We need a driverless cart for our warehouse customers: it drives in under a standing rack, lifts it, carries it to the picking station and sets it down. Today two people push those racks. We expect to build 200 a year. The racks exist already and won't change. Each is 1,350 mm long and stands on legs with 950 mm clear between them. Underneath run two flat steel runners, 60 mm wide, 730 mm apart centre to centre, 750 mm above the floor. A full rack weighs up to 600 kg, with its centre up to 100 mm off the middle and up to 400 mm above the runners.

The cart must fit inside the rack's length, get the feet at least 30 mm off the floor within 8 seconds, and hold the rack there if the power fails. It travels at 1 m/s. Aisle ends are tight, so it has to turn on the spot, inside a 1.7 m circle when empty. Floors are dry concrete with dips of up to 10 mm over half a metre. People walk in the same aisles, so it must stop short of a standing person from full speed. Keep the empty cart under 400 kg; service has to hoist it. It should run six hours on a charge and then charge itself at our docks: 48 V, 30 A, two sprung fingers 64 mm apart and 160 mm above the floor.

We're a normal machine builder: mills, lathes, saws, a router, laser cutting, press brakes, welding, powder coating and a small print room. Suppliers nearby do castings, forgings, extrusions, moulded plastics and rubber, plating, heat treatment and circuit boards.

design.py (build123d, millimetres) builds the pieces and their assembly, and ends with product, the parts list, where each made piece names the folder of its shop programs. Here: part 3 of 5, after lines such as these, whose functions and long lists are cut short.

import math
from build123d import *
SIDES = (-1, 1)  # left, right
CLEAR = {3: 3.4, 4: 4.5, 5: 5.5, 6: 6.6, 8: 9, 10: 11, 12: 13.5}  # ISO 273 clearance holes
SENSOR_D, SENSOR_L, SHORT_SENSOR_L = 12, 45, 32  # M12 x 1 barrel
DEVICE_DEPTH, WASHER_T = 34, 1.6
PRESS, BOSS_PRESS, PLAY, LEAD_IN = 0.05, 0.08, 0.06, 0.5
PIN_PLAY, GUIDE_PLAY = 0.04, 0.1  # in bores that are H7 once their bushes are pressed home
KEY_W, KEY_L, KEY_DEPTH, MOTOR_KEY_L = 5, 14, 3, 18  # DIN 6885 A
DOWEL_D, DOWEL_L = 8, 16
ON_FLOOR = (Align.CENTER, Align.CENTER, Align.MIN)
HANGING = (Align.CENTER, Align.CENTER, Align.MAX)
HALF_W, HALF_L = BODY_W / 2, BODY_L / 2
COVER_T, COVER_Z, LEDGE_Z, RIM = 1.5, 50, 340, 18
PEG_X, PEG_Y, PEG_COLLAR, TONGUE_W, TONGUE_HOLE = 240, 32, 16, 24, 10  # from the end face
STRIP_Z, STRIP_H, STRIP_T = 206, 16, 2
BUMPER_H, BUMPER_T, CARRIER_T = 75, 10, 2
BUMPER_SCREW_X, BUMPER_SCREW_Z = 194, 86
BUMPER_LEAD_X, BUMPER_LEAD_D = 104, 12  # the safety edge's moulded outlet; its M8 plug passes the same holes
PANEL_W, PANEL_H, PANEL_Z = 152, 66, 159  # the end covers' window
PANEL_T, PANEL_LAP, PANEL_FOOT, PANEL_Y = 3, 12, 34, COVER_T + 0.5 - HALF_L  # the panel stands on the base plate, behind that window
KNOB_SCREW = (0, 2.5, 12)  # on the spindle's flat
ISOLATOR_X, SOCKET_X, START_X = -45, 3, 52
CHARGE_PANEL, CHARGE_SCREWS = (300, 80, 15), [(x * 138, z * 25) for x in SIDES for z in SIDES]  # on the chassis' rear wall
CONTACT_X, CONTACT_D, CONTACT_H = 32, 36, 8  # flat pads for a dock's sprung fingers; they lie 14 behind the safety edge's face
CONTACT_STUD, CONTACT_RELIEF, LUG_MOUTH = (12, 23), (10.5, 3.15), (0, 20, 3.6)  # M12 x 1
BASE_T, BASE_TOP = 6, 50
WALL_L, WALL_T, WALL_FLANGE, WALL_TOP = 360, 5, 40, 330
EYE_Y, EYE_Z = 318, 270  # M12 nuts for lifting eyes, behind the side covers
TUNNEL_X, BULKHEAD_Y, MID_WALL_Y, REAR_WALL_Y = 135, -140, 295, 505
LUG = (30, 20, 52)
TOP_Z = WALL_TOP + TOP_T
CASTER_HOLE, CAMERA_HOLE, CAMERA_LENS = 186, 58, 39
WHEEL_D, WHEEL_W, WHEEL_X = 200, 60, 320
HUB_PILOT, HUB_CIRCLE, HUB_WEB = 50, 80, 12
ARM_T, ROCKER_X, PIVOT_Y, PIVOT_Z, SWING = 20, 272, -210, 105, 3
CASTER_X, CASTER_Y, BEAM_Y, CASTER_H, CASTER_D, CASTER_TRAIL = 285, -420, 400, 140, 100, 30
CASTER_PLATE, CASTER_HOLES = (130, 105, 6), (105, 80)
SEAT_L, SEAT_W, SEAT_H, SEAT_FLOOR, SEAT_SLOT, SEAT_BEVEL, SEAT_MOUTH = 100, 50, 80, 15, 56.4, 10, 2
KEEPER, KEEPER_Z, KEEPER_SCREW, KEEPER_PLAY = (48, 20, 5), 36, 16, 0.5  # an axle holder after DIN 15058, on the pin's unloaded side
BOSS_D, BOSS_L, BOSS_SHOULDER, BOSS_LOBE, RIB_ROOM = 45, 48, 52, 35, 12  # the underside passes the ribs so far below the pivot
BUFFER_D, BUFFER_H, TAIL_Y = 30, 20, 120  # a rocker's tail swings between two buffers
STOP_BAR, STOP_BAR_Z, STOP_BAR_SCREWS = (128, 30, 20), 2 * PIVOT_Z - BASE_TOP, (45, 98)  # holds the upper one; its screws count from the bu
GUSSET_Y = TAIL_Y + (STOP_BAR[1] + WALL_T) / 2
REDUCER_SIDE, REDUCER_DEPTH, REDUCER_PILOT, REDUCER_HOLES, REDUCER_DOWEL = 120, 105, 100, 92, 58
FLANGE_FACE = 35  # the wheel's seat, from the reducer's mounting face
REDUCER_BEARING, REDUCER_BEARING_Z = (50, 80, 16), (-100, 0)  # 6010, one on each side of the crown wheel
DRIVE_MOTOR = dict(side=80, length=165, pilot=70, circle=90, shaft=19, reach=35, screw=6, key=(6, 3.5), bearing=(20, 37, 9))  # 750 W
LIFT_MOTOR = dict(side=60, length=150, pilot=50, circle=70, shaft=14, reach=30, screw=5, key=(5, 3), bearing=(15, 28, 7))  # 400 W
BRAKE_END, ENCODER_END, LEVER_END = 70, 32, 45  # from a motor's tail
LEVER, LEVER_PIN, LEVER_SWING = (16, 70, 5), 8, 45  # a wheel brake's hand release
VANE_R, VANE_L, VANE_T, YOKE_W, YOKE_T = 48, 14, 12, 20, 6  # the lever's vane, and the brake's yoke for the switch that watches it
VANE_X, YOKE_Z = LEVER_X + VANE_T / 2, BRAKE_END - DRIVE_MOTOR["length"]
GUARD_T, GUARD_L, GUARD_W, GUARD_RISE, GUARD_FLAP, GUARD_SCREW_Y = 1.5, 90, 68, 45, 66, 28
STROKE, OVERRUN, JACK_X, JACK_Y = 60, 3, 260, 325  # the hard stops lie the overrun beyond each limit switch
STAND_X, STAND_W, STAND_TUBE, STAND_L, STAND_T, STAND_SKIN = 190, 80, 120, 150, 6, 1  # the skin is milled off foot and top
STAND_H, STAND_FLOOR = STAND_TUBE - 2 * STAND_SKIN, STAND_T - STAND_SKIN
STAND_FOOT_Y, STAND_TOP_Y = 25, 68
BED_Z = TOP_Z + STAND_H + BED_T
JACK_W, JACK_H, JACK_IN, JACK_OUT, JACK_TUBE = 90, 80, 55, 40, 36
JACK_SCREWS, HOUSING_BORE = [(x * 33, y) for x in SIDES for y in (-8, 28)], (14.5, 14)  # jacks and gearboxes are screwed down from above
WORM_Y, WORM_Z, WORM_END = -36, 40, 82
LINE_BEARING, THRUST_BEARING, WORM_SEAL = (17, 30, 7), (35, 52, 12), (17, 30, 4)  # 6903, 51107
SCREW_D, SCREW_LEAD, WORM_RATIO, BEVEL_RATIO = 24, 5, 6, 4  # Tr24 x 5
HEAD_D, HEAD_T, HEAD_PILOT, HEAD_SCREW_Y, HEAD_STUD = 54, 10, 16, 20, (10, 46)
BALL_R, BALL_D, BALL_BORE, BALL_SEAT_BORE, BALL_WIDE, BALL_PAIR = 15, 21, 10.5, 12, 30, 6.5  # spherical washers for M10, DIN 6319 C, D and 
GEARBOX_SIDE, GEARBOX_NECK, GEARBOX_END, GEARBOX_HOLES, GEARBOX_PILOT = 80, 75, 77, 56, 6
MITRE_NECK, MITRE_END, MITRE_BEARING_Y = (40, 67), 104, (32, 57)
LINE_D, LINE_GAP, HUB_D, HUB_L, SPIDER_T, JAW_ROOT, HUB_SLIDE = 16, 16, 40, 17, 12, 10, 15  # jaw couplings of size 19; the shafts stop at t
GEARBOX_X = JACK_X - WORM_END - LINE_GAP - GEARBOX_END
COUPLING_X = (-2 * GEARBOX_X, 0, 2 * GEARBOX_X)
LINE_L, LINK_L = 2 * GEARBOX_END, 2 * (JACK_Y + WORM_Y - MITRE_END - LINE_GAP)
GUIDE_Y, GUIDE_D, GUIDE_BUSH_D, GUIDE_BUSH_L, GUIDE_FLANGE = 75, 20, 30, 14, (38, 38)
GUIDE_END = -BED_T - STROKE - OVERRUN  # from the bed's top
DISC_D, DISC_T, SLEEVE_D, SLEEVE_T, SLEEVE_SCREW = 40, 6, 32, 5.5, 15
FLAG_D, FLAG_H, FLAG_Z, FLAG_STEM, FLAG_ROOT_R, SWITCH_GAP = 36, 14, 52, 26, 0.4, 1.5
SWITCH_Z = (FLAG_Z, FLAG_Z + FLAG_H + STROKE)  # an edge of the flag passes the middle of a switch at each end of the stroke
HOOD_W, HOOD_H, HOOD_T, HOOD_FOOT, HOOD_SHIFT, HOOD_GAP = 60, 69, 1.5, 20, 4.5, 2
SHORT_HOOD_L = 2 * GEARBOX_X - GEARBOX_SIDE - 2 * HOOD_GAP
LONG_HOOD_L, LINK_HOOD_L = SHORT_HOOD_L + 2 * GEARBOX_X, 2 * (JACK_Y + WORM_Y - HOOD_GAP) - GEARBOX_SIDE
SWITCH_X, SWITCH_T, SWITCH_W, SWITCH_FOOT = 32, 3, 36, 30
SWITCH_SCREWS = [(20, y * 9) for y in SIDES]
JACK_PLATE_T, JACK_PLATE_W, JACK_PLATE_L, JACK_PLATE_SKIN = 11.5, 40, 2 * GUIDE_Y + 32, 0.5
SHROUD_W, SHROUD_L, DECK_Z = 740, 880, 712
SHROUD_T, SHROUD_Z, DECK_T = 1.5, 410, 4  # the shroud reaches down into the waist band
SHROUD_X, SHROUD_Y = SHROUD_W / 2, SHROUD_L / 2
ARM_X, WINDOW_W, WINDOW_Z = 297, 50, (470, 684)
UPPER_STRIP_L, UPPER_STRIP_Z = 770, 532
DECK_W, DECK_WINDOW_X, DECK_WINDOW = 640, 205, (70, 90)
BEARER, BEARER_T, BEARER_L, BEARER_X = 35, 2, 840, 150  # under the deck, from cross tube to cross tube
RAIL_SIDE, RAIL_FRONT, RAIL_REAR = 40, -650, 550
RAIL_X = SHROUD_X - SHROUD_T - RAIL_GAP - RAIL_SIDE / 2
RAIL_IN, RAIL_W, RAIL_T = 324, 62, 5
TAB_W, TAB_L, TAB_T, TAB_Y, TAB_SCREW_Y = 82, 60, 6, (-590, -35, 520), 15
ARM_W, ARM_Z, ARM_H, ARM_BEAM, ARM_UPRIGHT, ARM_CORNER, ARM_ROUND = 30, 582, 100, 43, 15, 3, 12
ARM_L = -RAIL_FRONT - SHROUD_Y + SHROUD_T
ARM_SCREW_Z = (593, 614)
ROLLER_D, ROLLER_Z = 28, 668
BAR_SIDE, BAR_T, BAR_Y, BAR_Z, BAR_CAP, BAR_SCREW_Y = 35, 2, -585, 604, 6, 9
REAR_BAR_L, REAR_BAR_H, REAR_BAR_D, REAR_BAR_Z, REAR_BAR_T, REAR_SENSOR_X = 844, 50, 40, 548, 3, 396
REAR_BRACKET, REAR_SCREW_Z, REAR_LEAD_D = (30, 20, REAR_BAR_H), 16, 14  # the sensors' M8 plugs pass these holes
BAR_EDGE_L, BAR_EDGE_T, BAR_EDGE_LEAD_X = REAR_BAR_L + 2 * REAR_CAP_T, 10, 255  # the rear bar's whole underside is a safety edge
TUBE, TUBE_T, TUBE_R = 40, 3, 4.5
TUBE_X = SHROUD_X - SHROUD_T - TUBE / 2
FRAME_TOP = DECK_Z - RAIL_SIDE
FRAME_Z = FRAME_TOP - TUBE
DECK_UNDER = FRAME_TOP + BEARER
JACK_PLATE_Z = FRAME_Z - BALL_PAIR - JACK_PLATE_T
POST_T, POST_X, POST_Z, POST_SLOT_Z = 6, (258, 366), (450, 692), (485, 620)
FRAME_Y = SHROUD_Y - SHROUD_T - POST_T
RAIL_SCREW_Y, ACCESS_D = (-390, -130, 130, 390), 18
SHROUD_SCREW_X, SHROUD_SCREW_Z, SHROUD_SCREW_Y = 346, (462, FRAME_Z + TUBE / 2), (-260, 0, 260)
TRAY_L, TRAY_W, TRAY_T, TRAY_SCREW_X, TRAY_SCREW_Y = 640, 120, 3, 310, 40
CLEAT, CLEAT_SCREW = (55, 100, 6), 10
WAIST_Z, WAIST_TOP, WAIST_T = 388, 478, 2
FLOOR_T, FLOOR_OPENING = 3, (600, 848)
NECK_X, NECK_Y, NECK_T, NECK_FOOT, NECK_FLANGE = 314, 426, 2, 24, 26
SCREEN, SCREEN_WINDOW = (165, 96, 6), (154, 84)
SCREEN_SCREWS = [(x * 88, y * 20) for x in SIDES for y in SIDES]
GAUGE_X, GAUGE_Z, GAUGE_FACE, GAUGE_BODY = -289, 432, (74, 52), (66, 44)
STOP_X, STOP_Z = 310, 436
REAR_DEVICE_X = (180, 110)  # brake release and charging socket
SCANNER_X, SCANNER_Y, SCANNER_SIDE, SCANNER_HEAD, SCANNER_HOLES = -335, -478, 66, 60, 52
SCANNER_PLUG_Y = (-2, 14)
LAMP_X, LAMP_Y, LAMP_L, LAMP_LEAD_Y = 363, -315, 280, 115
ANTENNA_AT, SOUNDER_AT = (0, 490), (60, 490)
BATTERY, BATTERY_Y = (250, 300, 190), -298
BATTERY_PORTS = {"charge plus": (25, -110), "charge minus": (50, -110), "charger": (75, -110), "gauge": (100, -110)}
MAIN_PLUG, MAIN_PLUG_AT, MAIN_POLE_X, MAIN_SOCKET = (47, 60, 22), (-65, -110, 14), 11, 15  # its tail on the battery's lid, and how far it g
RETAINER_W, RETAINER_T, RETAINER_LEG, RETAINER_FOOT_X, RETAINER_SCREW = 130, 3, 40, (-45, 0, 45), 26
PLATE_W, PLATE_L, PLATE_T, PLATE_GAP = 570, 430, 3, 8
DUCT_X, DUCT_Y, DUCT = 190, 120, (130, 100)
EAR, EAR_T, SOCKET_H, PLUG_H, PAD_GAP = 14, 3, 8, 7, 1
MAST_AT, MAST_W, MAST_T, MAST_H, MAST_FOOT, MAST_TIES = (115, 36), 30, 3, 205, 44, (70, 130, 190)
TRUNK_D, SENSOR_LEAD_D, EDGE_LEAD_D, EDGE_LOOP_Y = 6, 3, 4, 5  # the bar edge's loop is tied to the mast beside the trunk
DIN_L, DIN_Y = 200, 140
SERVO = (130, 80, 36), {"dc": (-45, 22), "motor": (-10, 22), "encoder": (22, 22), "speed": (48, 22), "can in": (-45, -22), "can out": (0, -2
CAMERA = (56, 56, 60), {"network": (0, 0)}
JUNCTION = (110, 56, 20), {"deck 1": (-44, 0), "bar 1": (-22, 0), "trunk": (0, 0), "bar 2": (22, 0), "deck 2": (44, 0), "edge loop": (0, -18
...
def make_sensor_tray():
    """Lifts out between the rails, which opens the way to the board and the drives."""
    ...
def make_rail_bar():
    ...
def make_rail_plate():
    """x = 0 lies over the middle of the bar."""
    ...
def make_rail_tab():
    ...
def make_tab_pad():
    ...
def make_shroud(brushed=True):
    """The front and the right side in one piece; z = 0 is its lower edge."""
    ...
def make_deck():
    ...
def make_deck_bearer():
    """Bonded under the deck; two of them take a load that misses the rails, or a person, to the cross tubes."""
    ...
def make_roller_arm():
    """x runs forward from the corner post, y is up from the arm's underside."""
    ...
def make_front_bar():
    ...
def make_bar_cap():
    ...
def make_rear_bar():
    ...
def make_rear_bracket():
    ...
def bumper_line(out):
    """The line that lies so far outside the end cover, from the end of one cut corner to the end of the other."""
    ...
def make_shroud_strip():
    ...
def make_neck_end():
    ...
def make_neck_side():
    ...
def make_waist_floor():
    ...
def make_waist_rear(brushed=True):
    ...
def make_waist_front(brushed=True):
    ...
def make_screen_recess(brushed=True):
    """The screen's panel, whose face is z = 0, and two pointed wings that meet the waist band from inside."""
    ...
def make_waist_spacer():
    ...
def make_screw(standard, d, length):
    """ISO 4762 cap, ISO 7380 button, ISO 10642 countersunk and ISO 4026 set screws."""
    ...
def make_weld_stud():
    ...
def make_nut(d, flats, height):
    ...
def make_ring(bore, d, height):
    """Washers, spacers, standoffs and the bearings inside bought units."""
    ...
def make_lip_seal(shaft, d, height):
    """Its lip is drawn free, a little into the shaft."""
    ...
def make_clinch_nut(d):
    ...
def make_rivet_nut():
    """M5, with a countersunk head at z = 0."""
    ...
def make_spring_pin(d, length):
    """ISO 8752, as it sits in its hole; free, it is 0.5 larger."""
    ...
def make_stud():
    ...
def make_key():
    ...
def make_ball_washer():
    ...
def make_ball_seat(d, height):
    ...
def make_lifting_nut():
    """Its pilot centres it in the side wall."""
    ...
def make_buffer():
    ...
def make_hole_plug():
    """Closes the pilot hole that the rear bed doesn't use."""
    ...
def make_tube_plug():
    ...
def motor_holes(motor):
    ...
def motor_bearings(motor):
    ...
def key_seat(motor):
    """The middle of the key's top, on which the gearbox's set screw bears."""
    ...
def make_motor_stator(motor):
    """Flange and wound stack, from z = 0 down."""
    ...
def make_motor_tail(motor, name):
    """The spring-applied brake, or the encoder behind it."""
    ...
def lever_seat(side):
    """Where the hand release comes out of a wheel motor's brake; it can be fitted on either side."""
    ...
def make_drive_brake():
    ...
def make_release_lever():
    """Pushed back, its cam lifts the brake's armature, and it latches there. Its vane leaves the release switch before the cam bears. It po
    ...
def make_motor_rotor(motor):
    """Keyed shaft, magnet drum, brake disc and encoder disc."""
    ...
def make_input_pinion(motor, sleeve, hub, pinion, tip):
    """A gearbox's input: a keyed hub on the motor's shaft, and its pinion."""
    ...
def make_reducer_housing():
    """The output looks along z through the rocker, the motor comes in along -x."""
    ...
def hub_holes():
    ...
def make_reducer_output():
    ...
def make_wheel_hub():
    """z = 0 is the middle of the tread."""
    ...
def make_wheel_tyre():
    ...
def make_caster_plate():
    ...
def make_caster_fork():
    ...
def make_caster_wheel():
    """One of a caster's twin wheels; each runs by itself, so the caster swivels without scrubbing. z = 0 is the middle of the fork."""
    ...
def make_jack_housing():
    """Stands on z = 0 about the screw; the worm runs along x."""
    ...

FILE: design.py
def keyed_shaft(end, journal, body_d, body):
    """A through shaft along x with a key at both ends."""
    with BuildPart() as part:
        Cylinder(LINE_D / 2, 2 * end, rotation=(0, 90, 0))
        chamfer(part.edges().filter_by(GeomType.CIRCLE), LEAD_IN)
        Cylinder((17 - PLAY) / 2, 2 * journal, rotation=(0, 90, 0))
        Cylinder(body_d / 2, 2 * body, rotation=(0, 90, 0))
        with BuildSketch(Plane.XY.offset(LINE_D / 2 - KEY_DEPTH)):
            with GridLocations(2 * end - HUB_L, 0, 2, 1):
                SlotOverall(KEY_L, KEY_W)
        extrude(amount=KEY_W)
    return part.part


def make_jack_worm(side):
    """Single-ended: it stands out toward -x in version A, and toward +x in version B."""
    with BuildPart() as part:
        add(keyed_shaft(WORM_END, JACK_W / 2, 20, 32.9))
        split(bisect_by=Plane((side * (0.5 - JACK_W / 2), 0, 0), z_dir=(side, 0, 0)))
    return part.part


def make_jack_wheel():
    """The worm wheel is the screw's nut."""
    r = (35 - PLAY) / 2
    with BuildPart() as part:
        revolve(turned((SCREW_D / 2 + 0.05, 11), (r, 11), (r, 32.05), (25.5, 32.05), (25.5, 47.95), (r, 47.95), (r, 69), (SCREW_D / 2 + 0.05, 69)), Axis.Z)
    return part.part


def make_jack_screw():
    """z = 0 is the top of its flange. The threaded end above it has a cone, which finds the lift frame's hole."""
    with BuildPart() as part:
        Cylinder(SCREW_D / 2, JACK_PLATE_Z - BED_Z + 40, align=HANGING)  # the thread is drawn plain
        Cylinder(HEAD_D / 2, HEAD_T, align=HANGING)
        Cylinder((HEAD_PILOT - PLAY) / 2, 6, align=ON_FLOOR)
        chamfer(part.edges().sort_by(Axis.Z)[-1], 1)
        Cylinder(HEAD_STUD[0] / 2, HEAD_STUD[1], align=ON_FLOOR)
        chamfer(part.edges().sort_by(Axis.Z)[-1], 3.5)
        with GridLocations(0, 2 * HEAD_SCREW_Y, 1, 2):
            Hole(6 / 2, HEAD_T)
    return part.part


def gearbox_case():
    """Stands on z = 0, on a pilot; the output runs along x."""
    with BuildPart() as part:
        Box(GEARBOX_SIDE, GEARBOX_SIDE, GEARBOX_SIDE, align=ON_FLOOR)
        chamfer(part.edges().filter_by(Axis.X).group_by(Axis.Z)[-1], 3)
        Cylinder((JACK_TUBE - PLAY) / 2, GEARBOX_PILOT, align=HANGING)
        chamfer(part.edges().sort_by(Axis.Z)[0], 1)
        with Locations(at((0, 0, WORM_Z), (1, 0, 0))):
            Hole(17.6 / 2)
            Hole(62 / 2, 22)
            Hole(30 / 2, 29)
        with Locations(*[(x, y, GEARBOX_SIDE) for x, y in grid(GEARBOX_HOLES, GEARBOX_HOLES)]):
            CounterBoreHole(CLEAR[8] / 2, HOUSING_BORE[0] / 2, HOUSING_BORE[1])
    return part.part


def make_gearbox_housing():
    """The motor comes in along +y."""
    with BuildPart() as part:
        add(gearbox_case())
        with Locations(at((0, -GEARBOX_NECK, WORM_Z), FRONT)):
            Box(LIFT_MOTOR["side"], LIFT_MOTOR["side"], GEARBOX_NECK - GEARBOX_SIDE / 2, align=HANGING)
            Hole(LIFT_MOTOR["pilot"] / 2, 4)
            Hole(30 / 2, 55)
            with Locations(*motor_holes(LIFT_MOTOR)):
                add(tapped(5, 14), mode=Mode.SUBTRACT)
        with Locations((0, key_seat(LIFT_MOTOR)[2] - GEARBOX_NECK, WORM_Z)):  # way to the set screw
            Cylinder(7 / 2, GEARBOX_SIDE, align=ON_FLOOR, mode=Mode.SUBTRACT)
    return part.part


def make_mitre_housing():
    """The link's stub comes out along -y."""
    with BuildPart() as part:
        add(gearbox_case())
        with Locations(at((0, -GEARBOX_SIDE / 2, WORM_Z), FRONT)):
            Cylinder(MITRE_NECK[0] / 2, MITRE_NECK[1] - GEARBOX_SIDE / 2, align=ON_FLOOR)
        with Locations(at((0, 0, WORM_Z), FRONT)):
            Cylinder(17.6 / 2, MITRE_END, align=ON_FLOOR, mode=Mode.SUBTRACT)
            Cylinder(26 / 2, MITRE_BEARING_Y[1], align=ON_FLOOR, mode=Mode.SUBTRACT)
            with Locations(*[(0, 0, y) for y in MITRE_BEARING_Y]):
                Cylinder(30 / 2, 7, align=ON_FLOOR, mode=Mode.SUBTRACT)
    return part.part


def mitre_gear(side=1):
    """Its pitch cone, about x; the teeth aren't drawn"""
    return Pos(side * 12, 0) * Rot(0, side * 90, 0) * Cone(11.9, 20.9, 9, align=ON_FLOOR, mode=Mode.PRIVATE)


def make_mitre_output(side):
    """Its gear lies toward +x in version A, and toward -x in version B, which so turns the other way."""
    with BuildPart() as part:
        add(keyed_shaft(GEARBOX_END, GEARBOX_SIDE / 2, 21, 21.9))
        add(mitre_gear(side))
    return part.part


def make_mitre_input():
    """Runs along +x from its gear to its keyed end."""
    with BuildPart() as part:
        add(keyed_shaft(MITRE_END, MITRE_NECK[1], 21, MITRE_BEARING_Y[0] - 0.1))
        split(bisect_by=Plane.YZ.offset(15))
        add(mitre_gear())
    return part.part


def make_gearbox_output():
    with BuildPart() as part:
        add(keyed_shaft(GEARBOX_END, GEARBOX_SIDE / 2, 21, 21.9))
        with Locations((14, 0)):
            Cylinder(30, 10, rotation=(0, 90, 0))
    return part.part


def jaws(angles, inner, outer):
    """Sectors of 30 degrees."""
    with BuildSketch() as sectors:
        for angle in angles:
            Polygon((0, 0), *[Vector(2 * outer, 0).rotate(Axis.Z, angle + side * 15) for side in SIDES], align=None)
        Circle(outer, mode=Mode.INTERSECT)
        Circle(inner, mode=Mode.SUBTRACT)
    return sectors.sketch

def make_coupling_hub():
    """x = 0 is the middle of the coupling. With its set screw slack, it slides back far enough for its neighbour to be lifted out."""
    with BuildPart() as part:
        with Locations(Plane.YZ.offset(LINE_GAP / 2)):
            Cylinder(HUB_D / 2, HUB_L, align=ON_FLOOR)
            Hole(LINE_D / 2)
        chamfer(rims(part, LINE_D), LEAD_IN)
        extrude(Plane.YZ.offset(LINE_GAP / 2) * jaws(range(0, 360, 120), JAW_ROOT, HUB_D / 2), amount=-(LINE_GAP + SPIDER_T) / 2)
        with Locations(((LINE_GAP + HUB_L) / 2, 0)):
            Box(HUB_L, KEY_W, LINE_D / 2 + KEY_W - KEY_DEPTH + 0.3, align=ON_FLOOR, mode=Mode.SUBTRACT)
            Cylinder(5 / 2, HUB_D, align=ON_FLOOR, mode=Mode.SUBTRACT)
    return part.part


def make_coupling_spider():
    with BuildPart() as part:
        with BuildSketch(Plane.YZ):
            add(jaws(range(30, 360, 60), JAW_ROOT - 1, HUB_D / 2 - 0.5))
            Circle(JAW_ROOT)
            Circle(JAW_ROOT - 3, mode=Mode.SUBTRACT)
        extrude(amount=SPIDER_T / 2, both=True)
        with Locations(Plane.YZ):  # pips keep the hubs apart
            with PolarLocations((HUB_D / 2 + JAW_ROOT) / 2, 6, 30):
                Cylinder(2, LINE_GAP)
    return part.part


def make_roller_spindle():
    length = ARM_L - 2 * ARM_UPRIGHT
    with BuildPart() as part:
        Cylinder(12 / 2, length)
        Cylinder(16 / 2, length - 24.4)
        with Locations(Pos(0, 0, length / 2), Pos(0, 0, -length / 2) * OVER):
            add(tapped(8, 13), mode=Mode.SUBTRACT)
    return part.part


def make_roller_shell():
    length = ARM_L - 2 * ARM_UPRIGHT - 4
    with BuildPart() as part:
        Cylinder(ROLLER_D / 2, length)
        fillet(part.edges().filter_by(GeomType.CIRCLE), 1.5)
        Hole(12.1 / 2)
        Hole(ROLLER_D / 2 - 1.5, length / 2 - 10)
    return part.part


# ---------------------------------------------------------------- bought electrics

def make_unit(unit, with_ears=True):
    """A boxed unit with two ears and keyed sockets on top."""
    (l, w, h), ports = unit
    with BuildPart() as part:
        Box(l, w, h, align=ON_FLOOR)
        chamfer(part.edges().filter_by(Axis.X).group_by(Axis.Z)[-1], 2)
        if with_ears:
            Box(l + 2 * EAR, min(w, 40), EAR_T, align=ON_FLOOR)
            with Locations(*ears(unit)):
                Hole(CLEAR[4] / 2)
        with BuildSketch(Plane.XY.offset(h)):
            with Locations(*ports.values()):
                Polygon((-7, -6), (7, -6), (7, 3), (4, 6), (-7, 6), align=None)
        extrude(amount=SOCKET_H)
    return part.part


def make_camera():
    """Its ears lie under the base plate, and its lens looks down."""
    with BuildPart() as part:
        add(make_unit(CAMERA))
        chamfer([e for e in part.edges().filter_by(Axis.Z) if abs(e.center().Y) > CAMERA[0][1] / 2 - 0.1], 1)
        Hole(CAMERA_LENS / 2, EAR_T)
    return part.part


def din_section(grow=0):
    """EN 60715 rail, 35 x 7.5."""
    return strip([(-17.5 - grow, 6.5), (-13.5, 6.5), (-13.5, 0), (13.5, 0), (13.5, 6.5), (17.5 + grow, 6.5)], 1, 0.4)


def make_din_rail():
    with BuildPart() as part:
        extrude(Plane.YZ * din_section(), amount=DIN_L / 2, both=True)
        with Locations(*[(x, 0) for x, _ in DIN_SCREWS]):
            Hole(CLEAR[4] / 2)
    return part.part


def make_rail_unit(unit):
    """A boxed unit whose clip snaps under the DIN rail's lips."""
    with BuildPart() as part:
        add(make_unit(unit, with_ears=False))
        with BuildSketch(Plane.YZ):
            Rectangle(unit[0][1], 2.5, align=(Align.CENTER, Align.MIN))
            Rectangle(35 - 2 * 0.6, 7.5, align=(Align.CENTER, Align.MIN))
            with Locations((0, 7)):
                Rectangle(35, 1)
        extrude(amount=unit[0][0], both=True, mode=Mode.SUBTRACT)
    return part.part


def make_cable_tie():
    """Closed round the mast's neck and the two cables."""
    with BuildPart() as part:
        with BuildSketch() as band:
            Polygon((MAST_T, -7), (MAST_T, 7), (-EDGE_LEAD_D, 7), (-TRUNK_D, 2), (-TRUNK_D, -2), (0, -7), align=None)
            inside = band.sketch
            offset(amount=1)
            add(inside, mode=Mode.SUBTRACT)
            with Locations((MAST_T, 0)):
                Rectangle(4, 5, align=(Align.MIN, Align.CENTER))
        extrude(amount=1.8, both=True)
    return part.part


def make_cable_liner():
    with BuildPart() as part:
        r, length = REAR_LEAD_D / 2, REAR_BRACKET[1] + REAR_BAR_T + 1
        revolve(turned((r - 1.25, 0), (r + 0.2, 0), (r + 0.2, length - 1), (r - 0.5, length), (r - 1.25, length)), Axis.Z)
    return part.part


def make_thermal_pad():
    with BuildPart() as part:
        Box(SERVO[0][0] + 2 * EAR, SERVO[0][1], PAD_GAP, align=HANGING)
        with Locations(*ears(SERVO)):
            Hole(CLEAR[4] / 2)
    return part.part


def make_edge_trim():
    w, l = DUCT
    with BuildPart() as part:
        with BuildSketch(Plane.XY.offset(-PLATE_T - 1.5)):
            RectangleRounded(w + 6, l + 6, 23)
            RectangleRounded(w - 4, l - 4, 18, mode=Mode.SUBTRACT)
        extrude(amount=PLATE_T + 3)
        with BuildSketch():
            Rectangle(w + 10, l + 10)
            RectangleRounded(w, l, 20, mode=Mode.SUBTRACT)
        extrude(amount=-PLATE_T, mode=Mode.SUBTRACT)
    return part.part


def main_plug(wall=0, start=0, grip=0):
    """The keyed section of the battery's main plug, from its tail at the origin along +y."""
    w, length, h = MAIN_PLUG
    with BuildPart() as part:
        with BuildSketch(Plane.XZ.offset(-start)) as section:
            Rectangle(w + 2 * wall + grip, h + 2 * wall)
            chamfer(section.vertices().group_by(Axis.Y)[-1], 4)
        extrude(amount=start - length - wall)
    return part.part


def make_battery_plug():
    with BuildPart() as part:
        add(main_plug(grip=2 * PRESS))
        with Locations((0, 8, MAIN_PLUG[2] / 2)):  # finger grip
            Box(30, 5, 10, align=ON_FLOOR)
    return part.part


def make_battery():
    w, l, h = BATTERY
    with BuildPart() as part:
        Box(w, l, h, align=ON_FLOOR)
        fillet(part.edges().filter_by(Axis.Z), 8)
        with Locations(*[(x, y, h) for x, y in BATTERY_PORTS.values()]):
            Box(20, 20, SOCKET_H, align=ON_FLOOR)
        with Locations(Pos(MAIN_PLUG_AT) * Pos(0, 0, h)):
            add(main_plug(MAIN_PLUG_AT[2] - MAIN_PLUG[2] / 2, MAIN_PLUG[1] - MAIN_SOCKET))
            add(main_plug(), mode=Mode.SUBTRACT)
        with Locations((40, -l / 2, h - 25)):  # handle
            Box(110, 24, 12, align=(Align.CENTER, Align.MAX, Align.CENTER))
            Box(90, 16, 12, align=(Align.CENTER, Align.MAX, Align.CENTER), mode=Mode.SUBTRACT)
        with Locations(*[at((x, -l / 2, RETAINER_SCREW), FRONT) for x in RETAINER_FOOT_X[::2]]):
            add(tapped(6, 12), mode=Mode.SUBTRACT)
    return part.part


def make_scanner():
    """Hangs head down; z = 0 lies on the waist floor."""
    with BuildPart() as part:
        with BuildSketch():
            RectangleRounded(SCANNER_SIDE, SCANNER_SIDE, 8)
        extrude(amount=48)
        revolve(turned((0, 0), (0, -46), (22, -46), (25, -43), (SCANNER_HEAD / 2, -12), (SCANNER_HEAD / 2, 0)), Axis.Z)
        with Locations(*[at((SCANNER_SIDE / 2, y, 10), (1, 0, 0)) for y in SCANNER_PLUG_Y]):
            Cylinder(SENSOR_D / 2, SOCKET_H, align=ON_FLOOR)
        with Locations(*[Pos(x, y) * OVER for x, y in grid(SCANNER_HOLES, SCANNER_HOLES)]):
            add(tapped(3, 8), mode=Mode.SUBTRACT)
    return part.part


def make_screen():
    """Its glass lies at z = 0."""
    with BuildPart() as part:
        Box(*SCREEN, align=HANGING)
        with Locations(*SCREEN_SCREWS):
            Box(12, 14, SCREEN[2], align=HANGING)
        with Locations((0, 0, -SCREEN[2])):
            Box(120, 50, 10, align=HANGING)
            Box(16, 10, 14, align=HANGING)
        with Locations(*SCREEN_SCREWS):
            CounterBoreHole(CLEAR[3] / 2, 5 / 2, 1)
    return part.part


def make_gauge():
    with BuildPart() as part:
        with BuildSketch():
            RectangleRounded(*GAUGE_FACE, 3)
        extrude(amount=2.5)
        with Locations((0, 0, 2.5)):
            Box(GAUGE_FACE[0] - 16, GAUGE_FACE[1] - 16, 1, align=HANGING, mode=Mode.SUBTRACT)
        Box(*GAUGE_BODY, 14, align=HANGING)
        with BuildSketch(Plane.XZ):  # snap lugs
            x = GAUGE_BODY[0] / 2
            Polygon((-x - 0.8, -WAIST_T), (-x, -8), (x, -8), (x + 0.8, -WAIST_T), align=None)
        extrude(amount=8, both=True)
    return part.part


def make_panel_device(*head):
    """A 22 mm device: its head (radius, z) stands on the panel, its thread and contact block lie behind."""
    with BuildPart() as part:
        revolve(turned((0, -DEVICE_DEPTH), (9.5, -DEVICE_DEPTH), (9.5, -12), (11, -12), (11, 0), *head), Axis.Z)
    return part.part


def make_stop_button():
    return make_panel_device((14, 0), (14, 7), (7.05, 7), (7.05, 0), (8.5, 0), (8.5, -6), (0, -6))


def make_stop_head():
    """The mushroom; it latches when it is pushed in."""
    with BuildPart() as part:
        revolve(turned((0, -2), (8.4, -2), (8.4, 0), (7, 0), (7, 12), (18, 12), (18, 18), (14, 22), (0, 24)), Axis.Z)
    return part.part


def make_start_button():
    return make_panel_device((12.5, 0), (12.5, 2), (10, 2.5), (10, 4), (0, 4.5))


def make_sounder():
    return make_panel_device((15, 0), (15, 10), (12, 12), (3, 12), (3, 9), (0, 9))


def make_release_switch():
    """Turned and held with its key, it opens the wheel brakes while the drives have no torque."""
    with BuildPart() as part:
        add(make_panel_device((14, 0), (14, 4), (11, 6), (0, 6)))
        with Locations((0, 0, 6)):
            Box(2, 9, 5, align=HANGING, mode=Mode.SUBTRACT)
    return part.part


def make_charging_socket():
    with BuildPart() as part:
        add(make_panel_device((14, 0), (14, 4), (0, 4)))
        with Locations((0, 0, 4)):
            with PolarLocations(5, 3):
                Hole(4 / 2, 12)
    return part.part


def make_service_socket():
    with BuildPart() as part:
        add(make_panel_device((13, 0), (13, 2.5), (0, 2.5)))
        with Locations((-4.5, 0, 2.5), (4.5, 0, 2.5)):
            Box(5, 12.5, 10, align=HANGING, mode=Mode.SUBTRACT)
    return part.part


def make_isolator():
    """Comes from behind the panel, whose face is z = 0."""
    with BuildPart() as part:
        revolve(turned((0, -56), (20, -56), (20, -PANEL_T), (11, -PANEL_T), (11, 6), (4.05, 6), (4.05, -20), (14.1, -20), (14.1, -30.1), (0, -30.1)), Axis.Z)
        with Locations(*[at((side * 9, 0, -46), (0, 1, 0)) for side in SIDES]):
            Cylinder(5, 21, align=ON_FLOOR)
    return part.part


def d_shaft(d):
    with BuildSketch() as section:
        Circle(d / 2)
        with Locations((0, d - 1.5)):
            Rectangle(d, d, mode=Mode.SUBTRACT)
    return section.sketch


def make_isolator_spindle():
    with BuildPart() as part:
        revolve(turned((0, -30), (14, -30), (14, -20.1), (4, -20.1), (4, 6.5), (0, 6.5)), Axis.Z)
        extrude(d_shaft(8), amount=16)
    return part.part


def make_isolator_knob():
    with BuildPart() as part:
        with BuildSketch(Plane.XY.offset(7)) as shape:
            Rectangle(32, 32, rotation=45)
            fillet(shape.vertices(), 7)
        extrude(amount=11)
        with Locations((0, 0, 18)):
            Box(34, 8, 7, align=ON_FLOOR)
        extrude(d_shaft(8 + PLAY), amount=16, mode=Mode.SUBTRACT)
        with Locations(at(KNOB_SCREW, REAR)):
            Cylinder(4 / 2, 20, align=ON_FLOOR, mode=Mode.SUBTRACT)
    return part.part


def make_sensor(length):
    """M12 barrel: its face is z = 0."""
    with BuildPart() as part:
        Cylinder(SENSOR_D / 2, length - 8, align=HANGING)
        Cylinder(5, length, align=HANGING)
    return part.part


def make_antenna():
    with BuildPart() as part:
        revolve(turned((0, -14), (6, -14), (6, 0), (25, 0), (25, 8), (20, 14), (0, 15)), Axis.Z)
    return part.part


def make_lamp():
    with BuildPart() as part:
        Box(14, LAMP_L - 32, 9, align=HANGING)
        fillet(part.edges().filter_by(Axis.Y).group_by(Axis.Z)[0], 4)
        Box(14, LAMP_L, 3, align=HANGING)
        with GridLocations(0, LAMP_L - 16, 1, 2):
            Hole(CLEAR[4] / 2)
    return part.part


def make_safety_edge():
    with BuildPart() as part:
        extrude(strip(bumper_line(CARRIER_T + BUMPER_T), BUMPER_T, 2 * COVER_T + CARRIER_T), amount=BUMPER_H)
        with Locations(*[at((side * BUMPER_SCREW_X, 0, BUMPER_SCREW_Z - COVER_Z), FRONT) for side in SIDES]):
            Hole(9)
        with Locations(at((BUMPER_LEAD_X, -CARRIER_T, BUMPER_SCREW_Z - COVER_Z), REAR)):
            Cylinder(BUMPER_LEAD_D / 2, SOCKET_H, align=ON_FLOOR)
    return part.part


def make_bar_edge():
    """Stops the lift if the rear bar comes down on a hand: it switches after 2, the lift runs on for 1, and it gives 6 in all. It hangs from z = 0."""
    with BuildPart() as part:
        Box(BAR_EDGE_L, REAR_BAR_D, BAR_EDGE_T, align=HANGING)
        fillet(part.edges().filter_by(Axis.X).group_by(Axis.Z)[0], TUBE_R)
        with Locations((BAR_EDGE_LEAD_X, 0)):
            Cylinder(BUMPER_LEAD_D / 2, SOCKET_H, align=ON_FLOOR)
    return part.part


if __name__ == "__main__":
    def screws(standard, d, length, places):
        screw = make_screw(standard, d, length)
        return [place * screw for place in places]

    def copies_at(piece, places):
        return [place * piece for place in places]

    def on_level(spots, z, turn=Rot()):
        return [Pos(x, y, z) * turn for x, y in spots]

    def within(places, *spots):
        return [place * spot for place in places for spot in spots]

    FLOOR_TOP, PLATE_UP = WAIST_Z + FLOOR_T, JACK_PLATE_Z - BED_Z
    wheels = within(REDUCERS, Pos(0, 0, WHEEL_X - ROCKER_X + ARM_T / 2))
    caster_axles = within(CASTERS, at((0, CASTER_TRAIL, CASTER_D / 2 - CASTER_H), (1, 0, 0)))
    caster_wheels = within(caster_axles, OVER, Pos())
    stop_bars = [Pos(side * ROCKER_X, TAIL_Y, STOP_BAR_Z) * Rot(0, 0, 90 - side * 90) for side in SIDES]
    keepers = within(SEATS, at((SEAT_L / 2, 0, KEEPER_Z), (1, 0, 0)))
    levers = [motor * lever_seat(side) for motor, side in zip(DRIVE_MOTORS, SIDES)]
    yokes = [motor * Pos(side * VANE_X, VANE_R, YOKE_Z) for motor, side in zip(DRIVE_MOTORS, SIDES)]
    lever_switches = within(yokes, Pos(0, 0, LEVER_END - BRAKE_END + LEVER[0] / 2 + SWITCH_GAP) * OVER)
    lines = within(BEDS, Pos(0, WORM_Y, WORM_Z))
    # each bed takes one jack of each version, so that both worm shafts point inward
    jacks_a, jacks_b, worm = JACKS[1::2], JACKS[::2], Pos(0, WORM_Y, WORM_Z)
    worm_bearings, worm_seals = ([worm * at((side * x, 0, 0), (side, 0, 0)) for side in SIDES] for x in (33, 40))
    thrust_bearings = [Pos(0, 0, 20), Pos(0, 0, 48)]
    gearbox_shaft, cross_shaft, link_shaft = GEARBOX_AT * Pos(0, 0, WORM_Z), lines[1] * Pos(GEARBOX_X, 0), LINK * Pos(0, 0, WORM_Z)
    # the front mitre box is version A and the rear one version B, so that all four jacks run the same way
    mitre_shafts = within(MITRES, Pos(0, 0, WORM_Z))
    mitre_stubs = within(MITRES, Pos(0, 0, WORM_Z) * Rot(0, 0, -90))
    shaft_bearings = [at((side * 22, 0, 0), (side, 0, 0)) for side in SIDES]
    mitre_bearings = [*shaft_bearings, *[at((0, -y, 0), FRONT) for y in MITRE_BEARING_Y]]
    couplings = within(lines, *[Pos(x, 0) for x in COUPLING_X]) + within([link_shaft], *[Pos(side * (LINK_L + LINE_GAP) / 2, 0) for side in SIDES])
    hubs = within(couplings, *ENDS[::-1])
    jack_plates = within(JACKS, Pos(0, 0, PLATE_UP))
    # the frame is clamped between two pairs of spherical washers: the wide seat lies under its wall
    ball_pairs = within(jack_plates, Pos(0, 0, JACK_PLATE_T + BALL_PAIR) * OVER, Pos(0, 0, JACK_PLATE_T + BALL_PAIR + TUBE_T))
    guides = within(JACKS, *[Pos(0, end * GUIDE_Y) for end in SIDES])
    sleeves = [guide * Pos(0, 0, PLATE_UP) * ENDS[1 - k % 2] for k, guide in enumerate(guides) if k % 4 != 2]  # each bed's third guide has the flag
    discs = within(guides, Pos(0, 0, GUIDE_END) * OVER)
    flags = within(guides[2::4], Pos(0, 0, FLAG_Z + FLAG_H / 2) * Rot(0, 0, 90))
    hoods = [*within(lines[:1], *[Pos(x, 0, -WORM_Z) for x in COUPLING_X]), lines[1] * Pos(COUPLING_X[0], 0, -WORM_Z)]
    long_hood, link_hood = lines[1] * Pos(GEARBOX_X, 0, -WORM_Z), LINK * Pos(0, 0, HOOD_T)
    hood_feet = [hood * Pos(x, y, HOOD_T) for group, length in ((hoods, SHORT_HOOD_L), ([long_hood], LONG_HOOD_L), ([link_hood], LINK_HOOD_L)) for hood in group
        for x, y in hood_screws(length)]
    limit_switches = within(SWITCH_BRACKETS, *[at((FLAG_D / 2 + SWITCH_GAP - SWITCH_X, 0, z), (-1, 0, 0)) for z in SWITCH_Z])
    rails = [Pos(side * RAIL_X, 0, FRAME_TOP) for side in SIDES]
    tabs = [Pos(side * RAIL_X, y, DECK_Z + RAIL_T) * Rot(0, 0, 90 - side * 90) for side in SIDES for y in TAB_Y]
    side_tubes = within(ENDS, Pos(TUBE_X, 0, FRAME_Z + TUBE / 2))
    arms = [at((side * ARM_X, SHROUD_T - SHROUD_Y, ARM_Z), (-1, 0, 0), FRONT) for side in SIDES]
    rollers = [at((side * ARM_X, RAIL_FRONT + ARM_L / 2, ROLLER_Z), FRONT) for side in SIDES]
    rear_face = SHROUD_Y - SHROUD_T + REAR_BRACKET[1]
    bar_sensors = [at((side * REAR_SENSOR_X, rear_face - 12, REAR_BAR_Z), FRONT) for side in SIDES]
    bar_edge = Pos(0, rear_face + REAR_BAR_D / 2, REAR_BAR_Z - REAR_BAR_H / 2)
    deck_sensors = [Pos(side * DECK_WINDOW_X, 0, FRAME_Z + 25) for side in SIDES]
    junction = Pos(0, 0, FRAME_Z) * OVER
    end_covers = within(ENDS, Pos(0, -HALF_L, COVER_Z))
    side_covers = within(ENDS, Pos(HALF_W, 0, COVER_Z) * Rot(0, 0, 90))
    panel_devices = [at((x, PANEL_Y, PANEL_Z), FRONT) for x in (ISOLATOR_X, SOCKET_X, START_X)]
    charge_panel = ENDS[1] * at((0, -REAR_WALL_Y, PANEL_Z), FRONT)
    contacts = [charge_panel * Pos(side * CONTACT_X, 0) for side in SIDES]
    lugs = within(contacts, Pos(0, 0, CHARGE_PANEL[2] - CONTACT_STUD[1]) * Rot(0, 180, 0))
    rear_devices = [ENDS[1] * at((x, -HALF_L, STOP_Z), FRONT) for x in REAR_DEVICE_X]
    waists = within(ENDS, Pos(0, -HALF_L, WAIST_TOP))
    screen = waists[0] * Location(SCREEN_PLANE.offset(-WAIST_T))
    stops = within(ENDS, at((STOP_X, -HALF_L, STOP_Z), FRONT))
    gauge, behind_band = at((GAUGE_X, -HALF_L, GAUGE_Z), FRONT), Pos(0, 0, -WAIST_T) * OVER
    antenna, sounder = Pos(*ANTENNA_AT, WAIST_Z) * OVER, Pos(*SOUNDER_AT, WAIST_Z) * OVER
    battery = Pos(0, BATTERY_Y, BASE_TOP)
    plug = battery * Pos(0, 0, BATTERY[2]) * Pos(MAIN_PLUG_AT)
    bracket_screws = [*[at((side * ARM_X, -FRAME_Y, z), REAR) for side in SIDES for z in ARM_SCREW_Z],
        *[at((side * ARM_X, FRAME_Y, REAR_BAR_Z + end * REAR_SCREW_Z), FRONT) for side in SIDES for end in SIDES]]
    side_strips = within(ENDS, at((HALF_W, 0, STRIP_Z), (1, 0, 0)))

    assembly = Compound(children=[
        Pos(0, 0, BASE_TOP - BASE_T) * make_base_plate(),  # Base plate-1
        *copies_at(make_chassis_wall(), WALLS),  # Chassis wall
        *copies_at(make_side_wall(), SIDE_WALLS),  # Side wall
        CROSS_WALL * make_cross_wall(),  # Cross wall-1
        *copies_at(make_gusset(), GUSSETS),  # Gusset
        *copies_at(make_rocker_rib(), ROCKER_RIBS),  # Rocker rib
        *copies_at(make_beam_rib(), BEAM_RIBS),  # Beam rib
        *copies_at(make_lifting_nut(), within(SIDE_WALLS, *[at((side * EYE_Y, WALL_T, EYE_Z - BASE_TOP), REAR) for side in SIDES])),  # Lifting nut
        *copies_at(make_bumper_lug(), within(ENDS, *[Pos(side * BUMPER_SCREW_X, COVER_T + LUG[1] / 2 - HALF_L, BASE_TOP) for side in SIDES])),  # Bumper lug
        *copies_at(make_stop_bar(), stop_bars),  # Stop bar
        *screws("ISO4762", 8, 25, [at((side * (ROCKER_X + x), GUSSET_Y + WALL_T / 2, STOP_BAR_Z + STOP_BAR[2] / 2), REAR) for side in SIDES for x in STOP_BAR_SCREWS]),  # Stop bar screw
        *copies_at(make_buffer(), on_level(BUFFERS, BASE_TOP) + within(stop_bars, OVER)),  # Buffer
        Pos(0, 0, WALL_TOP) * make_top_plate(),  # Top plate-1
        *screws("ISO10642", 5, 12, on_level(WALL_SCREWS, TOP_Z)),  # Top plate screw
        *copies_at(make_ring(5.3, PEG_COLLAR, LEDGE_Z - COVER_T - TOP_Z), on_level(PEGS, TOP_Z)),  # Peg collar
        *screws("ISO4762", 5, 8, on_level(PEGS, LEDGE_Z - COVER_T)),  # Peg screw

        *copies_at(make_pivot_seat(), SEATS),  # Pivot seat
        *copies_at(make_spring_pin(DOWEL_D, DOWEL_L), on_level(SEAT_DOWELS, BASE_TOP - BASE_T)),  # Seat dowel
        *screws("ISO7380", 10, 20, on_level(SEAT_BOLTS, BASE_TOP - BASE_T, OVER)),  # Seat screw
        *copies_at(make_pivot_pin(), PINS),  # Pivot pin
        *copies_at(make_keeper_plate(), keepers),  # Keeper plate
        *screws("ISO4762", 6, 16, within(keepers, *[Pos(side * KEEPER_SCREW, 0, KEEPER[2]) for side in SIDES])),  # Keeper screw
        *copies_at(make_pivot_boss(), PIVOTS),  # Pivot boss
        *copies_at(make_pivot_bush(), within(PIVOTS, Pos(0, 0, BOSS_L / 2), OVER * Pos(0, 0, BOSS_L / 2))),  # Pivot bush
        *copies_at(make_rocker(), within(PIVOTS[:2], Pos(0, 0, -ARM_T / 2))),  # Rocker
        PIVOTS[2] * Pos(0, 0, -ARM_T / 2) * make_caster_beam(),  # Caster beam-1
        *copies_at(make_caster_pad(), CASTERS),  # Caster pad
        *copies_at(make_caster_plate(), CASTERS),  # Caster plate
        *copies_at(make_caster_fork(), CASTERS),  # Caster fork
        *copies_at(make_caster_wheel(), caster_wheels),  # Caster wheel
        *screws("ISO4762", 10, 16, within(CASTERS, *on_level(grid(*CASTER_HOLES), -CASTER_PLATE[2], OVER))),  # Caster screw
        *copies_at(make_reducer_housing(), REDUCERS),  # Reducer housing
        *copies_at(make_reducer_output(), REDUCERS),  # Reducer output
        *copies_at(make_ring(*REDUCER_BEARING), within(REDUCERS, *[Pos(0, 0, z) for z in REDUCER_BEARING_Z])),  # Reducer bearing
        *copies_at(make_lip_seal(50, 62, 4), within(REDUCERS, Pos(0, 0, 16))),  # Reducer seal
        *copies_at(make_input_pinion(DRIVE_MOTOR, 42, 45, 28, 72), DRIVE_MOTORS),  # Reducer input
        *copies_at(make_spring_pin(6, 20), within(REDUCERS, Pos(-REDUCER_DOWEL, 0, -10))),  # Reducer dowel
        *screws("ISO4762", 10, 35, within(REDUCERS, *on_level(grid(REDUCER_HOLES, REDUCER_HOLES), ARM_T))),  # Reducer screw
        *copies_at(make_motor_stator(DRIVE_MOTOR), DRIVE_MOTORS),  # Drive stator
        *copies_at(make_drive_brake(), DRIVE_MOTORS),  # Drive brake
        *copies_at(make_release_lever(), levers),  # Release lever
        *copies_at(make_sensor(SHORT_SENSOR_L), lever_switches),  # Release switch
        *copies_at(make_nut(SENSOR_D, 18, 6), yokes),  # Release switch nut
        *copies_at(make_motor_tail(DRIVE_MOTOR, "encoder"), DRIVE_MOTORS),  # Drive encoder
        *copies_at(make_ring(*DRIVE_MOTOR["bearing"]), within(DRIVE_MOTORS, *motor_bearings(DRIVE_MOTOR))),  # Drive bearing
        *copies_at(make_motor_rotor(DRIVE_MOTOR), DRIVE_MOTORS),  # Drive rotor
        *screws("ISO4762", 6, 20, within(DRIVE_MOTORS, *on_level(motor_holes(DRIVE_MOTOR), -8, OVER))),  # Drive motor screw
        *copies_at(make_wheel_hub(), wheels),  # Wheel hub
        *copies_at(make_wheel_tyre(), wheels),  # Wheel tyre
        *screws("ISO4762", 8, 25, within(REDUCERS, *on_level(hub_holes(), FLANGE_FACE + HUB_WEB))),  # Wheel screw
        *copies_at(make_wheel_guard(), GUARDS),  # Wheel guard
        *screws("ISO7380", 5, 10, within(GUARDS, *[Pos(0, side * GUARD_SCREW_Y, GUARD_T) for side in SIDES])),  # Guard screw

        *copies_at(make_jack_stand(), STANDS),  # Jack stand
        *copies_at(make_spring_pin(DOWEL_D, 12), on_level(STAND_DOWELS, WALL_TOP)),  # Stand dowel
        *screws("ISO4762", 6, 10, on_level(STAND_SCREWS, TOP_Z + STAND_FLOOR)),  # Stand screw
        *copies_at(make_spring_pin(DOWEL_D, DOWEL_L), on_level(STAND_DOWELS, TOP_Z + STAND_H - STAND_FLOOR)),  # Bed dowel
        *copies_at(make_lift_bed(), BEDS),  # Lift bed
        *screws("ISO4762", 6, 22, within(BEDS, *on_level(grid(2 * STAND_X, 2 * STAND_TOP_Y), 0))),  # Bed screw
        *copies_at(make_jack_housing(), jacks_a),  # Jack housing
        *copies_at(make_jack_worm(-1), within(jacks_a, worm)),  # Jack worm
        *copies_at(make_ring(*LINE_BEARING), within(jacks_a, *worm_bearings)),  # Worm bearing
        *copies_at(make_lip_seal(*WORM_SEAL), within(jacks_a, *worm_seals)),  # Worm seal
        *copies_at(make_jack_wheel(), jacks_a),  # Jack wheel
        *copies_at(make_ring(*THRUST_BEARING), within(jacks_a, *thrust_bearings)),  # Thrust bearing
        *copies_at(make_jack_screw(), within(jacks_a, Pos(0, 0, PLATE_UP))),  # Jack spindle
        *copies_at(make_jack_housing(), jacks_b),  # Jack housing B
        *copies_at(make_jack_worm(1), within(jacks_b, worm)),  # Jack worm B
        *copies_at(make_ring(*LINE_BEARING), within(jacks_b, *worm_bearings)),  # Worm bearing B
        *copies_at(make_lip_seal(*WORM_SEAL), within(jacks_b, *worm_seals)),  # Worm seal B
        *copies_at(make_jack_wheel(), jacks_b),  # Jack wheel B
        *copies_at(make_ring(*THRUST_BEARING), within(jacks_b, *thrust_bearings)),  # Thrust bearing B
        *copies_at(make_jack_screw(), within(jacks_b, Pos(0, 0, PLATE_UP))),  # Jack spindle B
        *screws("ISO4762", 8, 80, within(JACKS, *on_level(JACK_SCREWS, JACK_H - HOUSING_BORE[1]))),  # Jack screw
        GEARBOX_AT * make_gearbox_housing(),  # Gearbox housing-1
        gearbox_shaft * make_gearbox_output(),  # Gearbox output-1
        *copies_at(make_ring(*LINE_BEARING), within([gearbox_shaft], *shaft_bearings)),  # Gearbox bearing
        LIFT_MOTOR_AT * make_input_pinion(LIFT_MOTOR, 30, 42, 16, 60),  # Gearbox input-1
        MITRES[0] * make_mitre_housing(),  # Mitre housing-1
        mitre_shafts[0] * make_mitre_output(1),  # Mitre output-1
        mitre_stubs[0] * make_mitre_input(),  # Mitre input-1
        *copies_at(make_ring(*LINE_BEARING), within([mitre_shafts[0]], *mitre_bearings)),  # Mitre bearing
        MITRES[1] * make_mitre_housing(),  # Mitre housing B-1
        mitre_shafts[1] * make_mitre_output(-1),  # Mitre output B-1
        mitre_stubs[1] * make_mitre_input(),  # Mitre input B-1
        *copies_at(make_ring(*LINE_BEARING), within([mitre_shafts[1]], *mitre_bearings)),  # Mitre bearing B
        *screws("ISO4762", 8, 80, within([GEARBOX_AT, *MITRES], *on_level(grid(GEARBOX_HOLES, GEARBOX_HOLES), GEARBOX_SIDE - HOUSING_BORE[1]))),  # Gearbox screw
        LIFT_MOTOR_AT * make_motor_stator(LIFT_MOTOR),  # Lift stator-1
        LIFT_MOTOR_AT * make_motor_tail(LIFT_MOTOR, "brake"),  # Lift brake-1
        LIFT_MOTOR_AT * make_motor_tail(LIFT_MOTOR, "encoder"),  # Lift encoder-1
        *copies_at(make_ring(*LIFT_MOTOR["bearing"]), within([LIFT_MOTOR_AT], *motor_bearings(LIFT_MOTOR))),  # Lift bearing
        LIFT_MOTOR_AT * make_motor_rotor(LIFT_MOTOR),  # Lift rotor-1
        *screws("ISO4762", 5, 20, within([LIFT_MOTOR_AT], *on_level(motor_holes(LIFT_MOTOR), -8, OVER))),  # Lift motor screw
        *screws("ISO4026", 5, 5, [place * at(key_seat(motor), REAR) * Pos(0, 0, 5) for motor, places in ((DRIVE_MOTOR, DRIVE_MOTORS), (LIFT_MOTOR, [LIFT_MOTOR_AT])) for place in places]),  # Hub set screw
        cross_shaft * make_cross_shaft(),  # Cross shaft-1
        link_shaft * make_link_shaft(),  # Link shaft-1
        *copies_at(make_key(), [shaft * Pos(side * (length - HUB_L) / 2, 0, LINE_D / 2 - KEY_DEPTH) for shaft, length in ((cross_shaft, LINE_L), (link_shaft, LINK_L)) for side in SIDES]),  # Key
        *copies_at(make_coupling_hub(), hubs),  # Coupling hub
        *copies_at(make_coupling_spider(), couplings),  # Coupling spider
        *screws("ISO4026", 5, 10, within(hubs, Pos((LINE_GAP + HUB_L) / 2, 0, LINE_D / 2 - KEY_DEPTH + KEY_W + 10))),  # Coupling set screw
        *copies_at(make_shaft_hood(), hoods),  # Shaft hood
        long_hood * make_long_hood(),  # Long hood-1
        link_hood * make_link_hood(),  # Link hood-1
        LINK * make_link_floor(),  # Link floor-1
        long_hood * make_hole_plug(),  # Hole plug-1
        *screws("ISO7380", 5, 10, hood_feet),  # Hood screw
        *copies_at(make_guide_bush(), guides),  # Guide bush
        *copies_at(make_guide_shaft(), within(guides, Pos(0, 0, PLATE_UP))),  # Guide shaft
        *screws("ISO4762", 8, 25, within(guides, Pos(0, 0, PLATE_UP + JACK_PLATE_T))),  # Guide screw
        *copies_at(make_stop_sleeve(), sleeves),  # Stop sleeve
        *screws("ISO4026", 5, 6, within(sleeves, at((0, (GUIDE_D - GUIDE_PLAY) / 2 + 6, -SLEEVE_SCREW), REAR))),  # Sleeve set screw
        *copies_at(make_stop_disc(), discs),  # Stop disc
        *screws("ISO4762", 8, 20, within(discs, Pos(0, 0, DISC_T))),  # Disc screw
        *copies_at(make_switch_flag(), flags),  # Switch flag
        *screws("ISO4026", 6, 8, within(flags, at(((GUIDE_PLAY - GUIDE_D) / 2 - 8, 0, 0), (-1, 0, 0)))),  # Flag set screw
        *copies_at(make_jack_plate(), jack_plates),  # Jack plate
        *screws("ISO10642", 6, 20, within(jack_plates, *[Pos(0, side * HEAD_SCREW_Y, JACK_PLATE_T) for side in SIDES])),  # Spindle screw
        *copies_at(make_switch_bracket(), SWITCH_BRACKETS),  # Switch bracket
        *screws("ISO4762", 5, 12, within(SWITCH_BRACKETS, *on_level(SWITCH_SCREWS, SWITCH_T))),  # Switch bracket screw
        *copies_at(make_sensor(SENSOR_L), limit_switches),  # Limit switch
        *copies_at(make_nut(SENSOR_D, 18, 6), within(SWITCH_BRACKETS, *[at((SWITCH_T, 0, z), (1, 0, 0)) for z in SWITCH_Z])),  # Limit switch nut

        *copies_at(make_side_tube(), side_tubes),  # Side tube
        *copies_at(make_cross_tube(), [Pos(0, end * JACK_Y, FRAME_Z + TUBE / 2) for end in SIDES]),  # Cross tube
        *copies_at(make_corner_post(), within(ENDS, at((0, -FRAME_Y, 0), FRONT), at((0, FRAME_Y + POST_T, 0), FRONT))),  # Corner post
        *copies_at(make_deck_post(), on_level(DECK_SCREWS, DECK_UNDER)),  # Deck post
        *copies_at(make_ball_washer(), ball_pairs),  # Ball washer
        *copies_at(make_ball_seat(BALL_WIDE, 5), ball_pairs[::2]),  # Wide ball seat
        *copies_at(make_ball_seat(BALL_D, 4.2), ball_pairs[1::2]),  # Ball seat
        *copies_at(make_nut(HEAD_STUD[0], 16, 8.4), within(ball_pairs[1::2], Pos(0, 0, BALL_PAIR))),  # Frame nut
        *copies_at(make_tray_cleat(), within(ENDS, Pos(TRAY_SCREW_X, 0, FRAME_Z - CLEAT[2]))),  # Tray cleat
        *copies_at(make_rivet_nut(), within(side_tubes, *[at((TUBE / 2, y, 0), (1, 0, 0)) for y in SHROUD_SCREW_Y])),  # Rivet nut
        Pos(0, 0, FRAME_Z) * make_sensor_tray(),  # Sensor tray-1
        *copies_at(make_clinch_nut(4), on_level(ears(JUNCTION), FRAME_Z + TRAY_T)),  # Tray nut
        *screws("ISO7380", 5, 10, on_level(grid(2 * TRAY_SCREW_X, 2 * TRAY_SCREW_Y), FRAME_Z + TRAY_T)),  # Tray screw
        *copies_at(make_sensor(SENSOR_L), deck_sensors),  # Trolley sensor
        *copies_at(make_nut(SENSOR_D, 18, 6), [Pos(side * DECK_WINDOW_X, 0, FRAME_Z + TRAY_T) for side in SIDES]),  # Trolley sensor nut
        junction * make_unit(JUNCTION),  # Junction box-1
        *screws("ISO4762", 4, 8, within([junction], *on_level(ears(JUNCTION), EAR_T))),  # Junction screw
        *copies_at(make_rail_bar(), rails),  # Rail bar
        *screws("ISO4762", 10, 20, within(rails, *[Pos(0, y, -TUBE_T) * OVER for y in RAIL_SCREW_Y])),  # Rail screw
        *copies_at(make_rail_plate(), [Pos(-RAIL_X, 0, DECK_Z + RAIL_T) * Rot(0, 180, 0), Pos(RAIL_X, 0, DECK_Z)]),  # Rail plate
        *copies_at(make_rail_tab(), tabs),  # Rail tab
        *screws("ISO10642", 6, 25, within(tabs, *[Pos(0, side * TAB_SCREW_Y, TAB_T) for side in SIDES])),  # Tab screw
        *copies_at(make_tab_pad(), within(tabs, Pos(0, 0, TAB_T))),  # Tab pad
        *copies_at(make_shroud(), within(ENDS, Pos(0, 0, SHROUD_Z))),  # Shroud
        *screws("ISO7380", 5, 8, within(ENDS, *[at((side * x, -SHROUD_Y, z), FRONT) for side in SIDES for x, z in POST_SCREWS])),  # Shroud screw
        *screws("ISO7380", 5, 12, within(ENDS, *[at((SHROUD_X, y, SHROUD_SCREW_Z[1]), (1, 0, 0)) for y in SHROUD_SCREW_Y])),  # Shroud side screw
        *copies_at(make_shroud_strip(), within(ENDS, at((SHROUD_X, 0, UPPER_STRIP_Z), (1, 0, 0)))),  # Shroud strip
        Pos(0, 0, DECK_UNDER) * make_deck(),  # Deck-1
        *copies_at(make_deck_bearer(), [Pos(side * BEARER_X, 0, FRAME_TOP + BEARER / 2) for side in SIDES]),  # Deck bearer
        *screws("ISO7380", 6, 12, on_level(DECK_SCREWS, DECK_UNDER + DECK_T)),  # Deck screw
        *copies_at(make_roller_arm(), arms),  # Roller arm
        *copies_at(make_roller_spindle(), rollers),  # Roller spindle
        *copies_at(make_roller_shell(), rollers),  # Roller shell
        *screws("ISO7380", 8, 25, within(rollers, Pos(0, 0, ARM_L / 2))),  # Roller front screw
        *screws("ISO10642", 8, 25, within(rollers, OVER * Pos(0, 0, ARM_L / 2))),  # Roller rear screw
        Pos(0, BAR_Y, BAR_Z) * make_front_bar(),  # Front bar-1
        *copies_at(make_bar_cap(), [at((side * (ARM_X - ARM_W / 2 - BAR_CAP), BAR_Y, BAR_Z), (side, 0, 0)) for side in SIDES]),  # Bar cap
        *screws("ISO7380", 6, 40, [at((side * (ARM_X + ARM_W / 2), BAR_Y + end * BAR_SCREW_Y, BAR_Z), (side, 0, 0)) for side in SIDES for end in SIDES]),  # Bar screw
        Pos(0, rear_face + REAR_BAR_D / 2, REAR_BAR_Z) * make_rear_bar(),  # Rear bar-1
        bar_edge * make_bar_edge(),  # Bar safety edge-1
        *copies_at(make_rear_bracket(), [Pos(side * ARM_X, rear_face - REAR_BRACKET[1] / 2, REAR_BAR_Z) for side in SIDES]),  # Rear bracket
        *copies_at(make_tube_plug(), [at((side * REAR_BAR_L / 2, rear_face + REAR_BAR_D / 2, REAR_BAR_Z), (side, 0, 0)) for side in SIDES]),  # Tube plug
        *copies_at(make_cable_liner(), [at((side * ARM_X, rear_face - REAR_BRACKET[1], REAR_BAR_Z), REAR) for side in SIDES]),  # Cable liner
        *copies_at(make_sensor(SHORT_SENSOR_L), bar_sensors),  # Rack sensor
        *copies_at(make_nut(SENSOR_D, 18, 6), within(bar_sensors, Pos(0, 0, -12))),  # Rack sensor nut
        *copies_at(make_ring(8.4, 16, WASHER_T), bracket_screws),  # Bracket washer
        *screws("ISO4762", 8, 25, within(bracket_screws, Pos(0, 0, WASHER_T))),  # Bracket screw

        *copies_at(make_neck_end(), NECK_ENDS),  # Neck end
        *copies_at(make_neck_side(), NECK_SIDES),  # Neck side
        *screws("ISO7380", 5, 8, on_level(NECK_FEET, TOP_Z + NECK_T)),  # Neck screw
        *copies_at(make_clinch_nut(5), on_level(NECK_TOPS, WAIST_Z - NECK_T, OVER)),  # Neck nut
        Pos(0, 0, WAIST_Z) * make_waist_floor(),  # Waist floor-1
        *screws("ISO7380", 5, 8, on_level(NECK_TOPS, FLOOR_TOP)),  # Floor screw
        waists[0] * make_waist_front(),  # Waist front-1
        waists[1] * make_waist_rear(),  # Waist rear-1
        *copies_at(make_stud(), on_level(SPACER_SPOTS, WAIST_TOP, OVER)),  # Waist stud
        *copies_at(make_waist_spacer(), on_level(SPACER_SPOTS, FLOOR_TOP)),  # Waist spacer
        *screws("ISO7380", 5, 10, on_level(SPACER_SPOTS, WAIST_Z, OVER)),  # Spacer screw
        waists[0] * Location(SCREEN_PLANE) * make_screen_recess(),  # Screen recess-1
        *copies_at(make_weld_stud(), within([screen], *on_level(SCREEN_SCREWS, 0, OVER))),  # Screen stud
        screen * make_screen(),  # Screen-1
        *copies_at(make_nut(3, 5.5, 2.4), within([screen], *on_level(SCREEN_SCREWS, -SCREEN[2], OVER))),  # Screen nut
        gauge * make_gauge(),  # Battery gauge-1
        *copies_at(make_stop_button(), stops),  # Stop button
        *copies_at(make_stop_head(), stops),  # Stop head
        sounder * make_sounder(),  # Sounder-1
        rear_devices[0] * make_release_switch(),  # Brake release-1
        rear_devices[1] * make_charging_socket(),  # Charging socket-1
        *copies_at(make_nut(22, 27, 5), [*within(stops, behind_band), sounder * Pos(0, 0, -FLOOR_T) * OVER, *within(panel_devices[1:], Pos(0, 0, -PANEL_T) * OVER), panel_devices[0], *within(rear_devices, behind_band)]),  # Panel nut
        antenna * make_antenna(),  # Antenna-1
        antenna * Pos(0, 0, -FLOOR_T) * OVER * make_nut(SENSOR_D, 18, 6),  # Antenna nut-1
        *copies_at(make_scanner(), SCANNERS),  # Scanner
        *screws("ISO7380", 3, 8, within(SCANNERS, *on_level(grid(SCANNER_HOLES, SCANNER_HOLES), -FLOOR_T, OVER))),  # Scanner screw
        *copies_at(make_lamp(), LAMPS),  # Side lamp
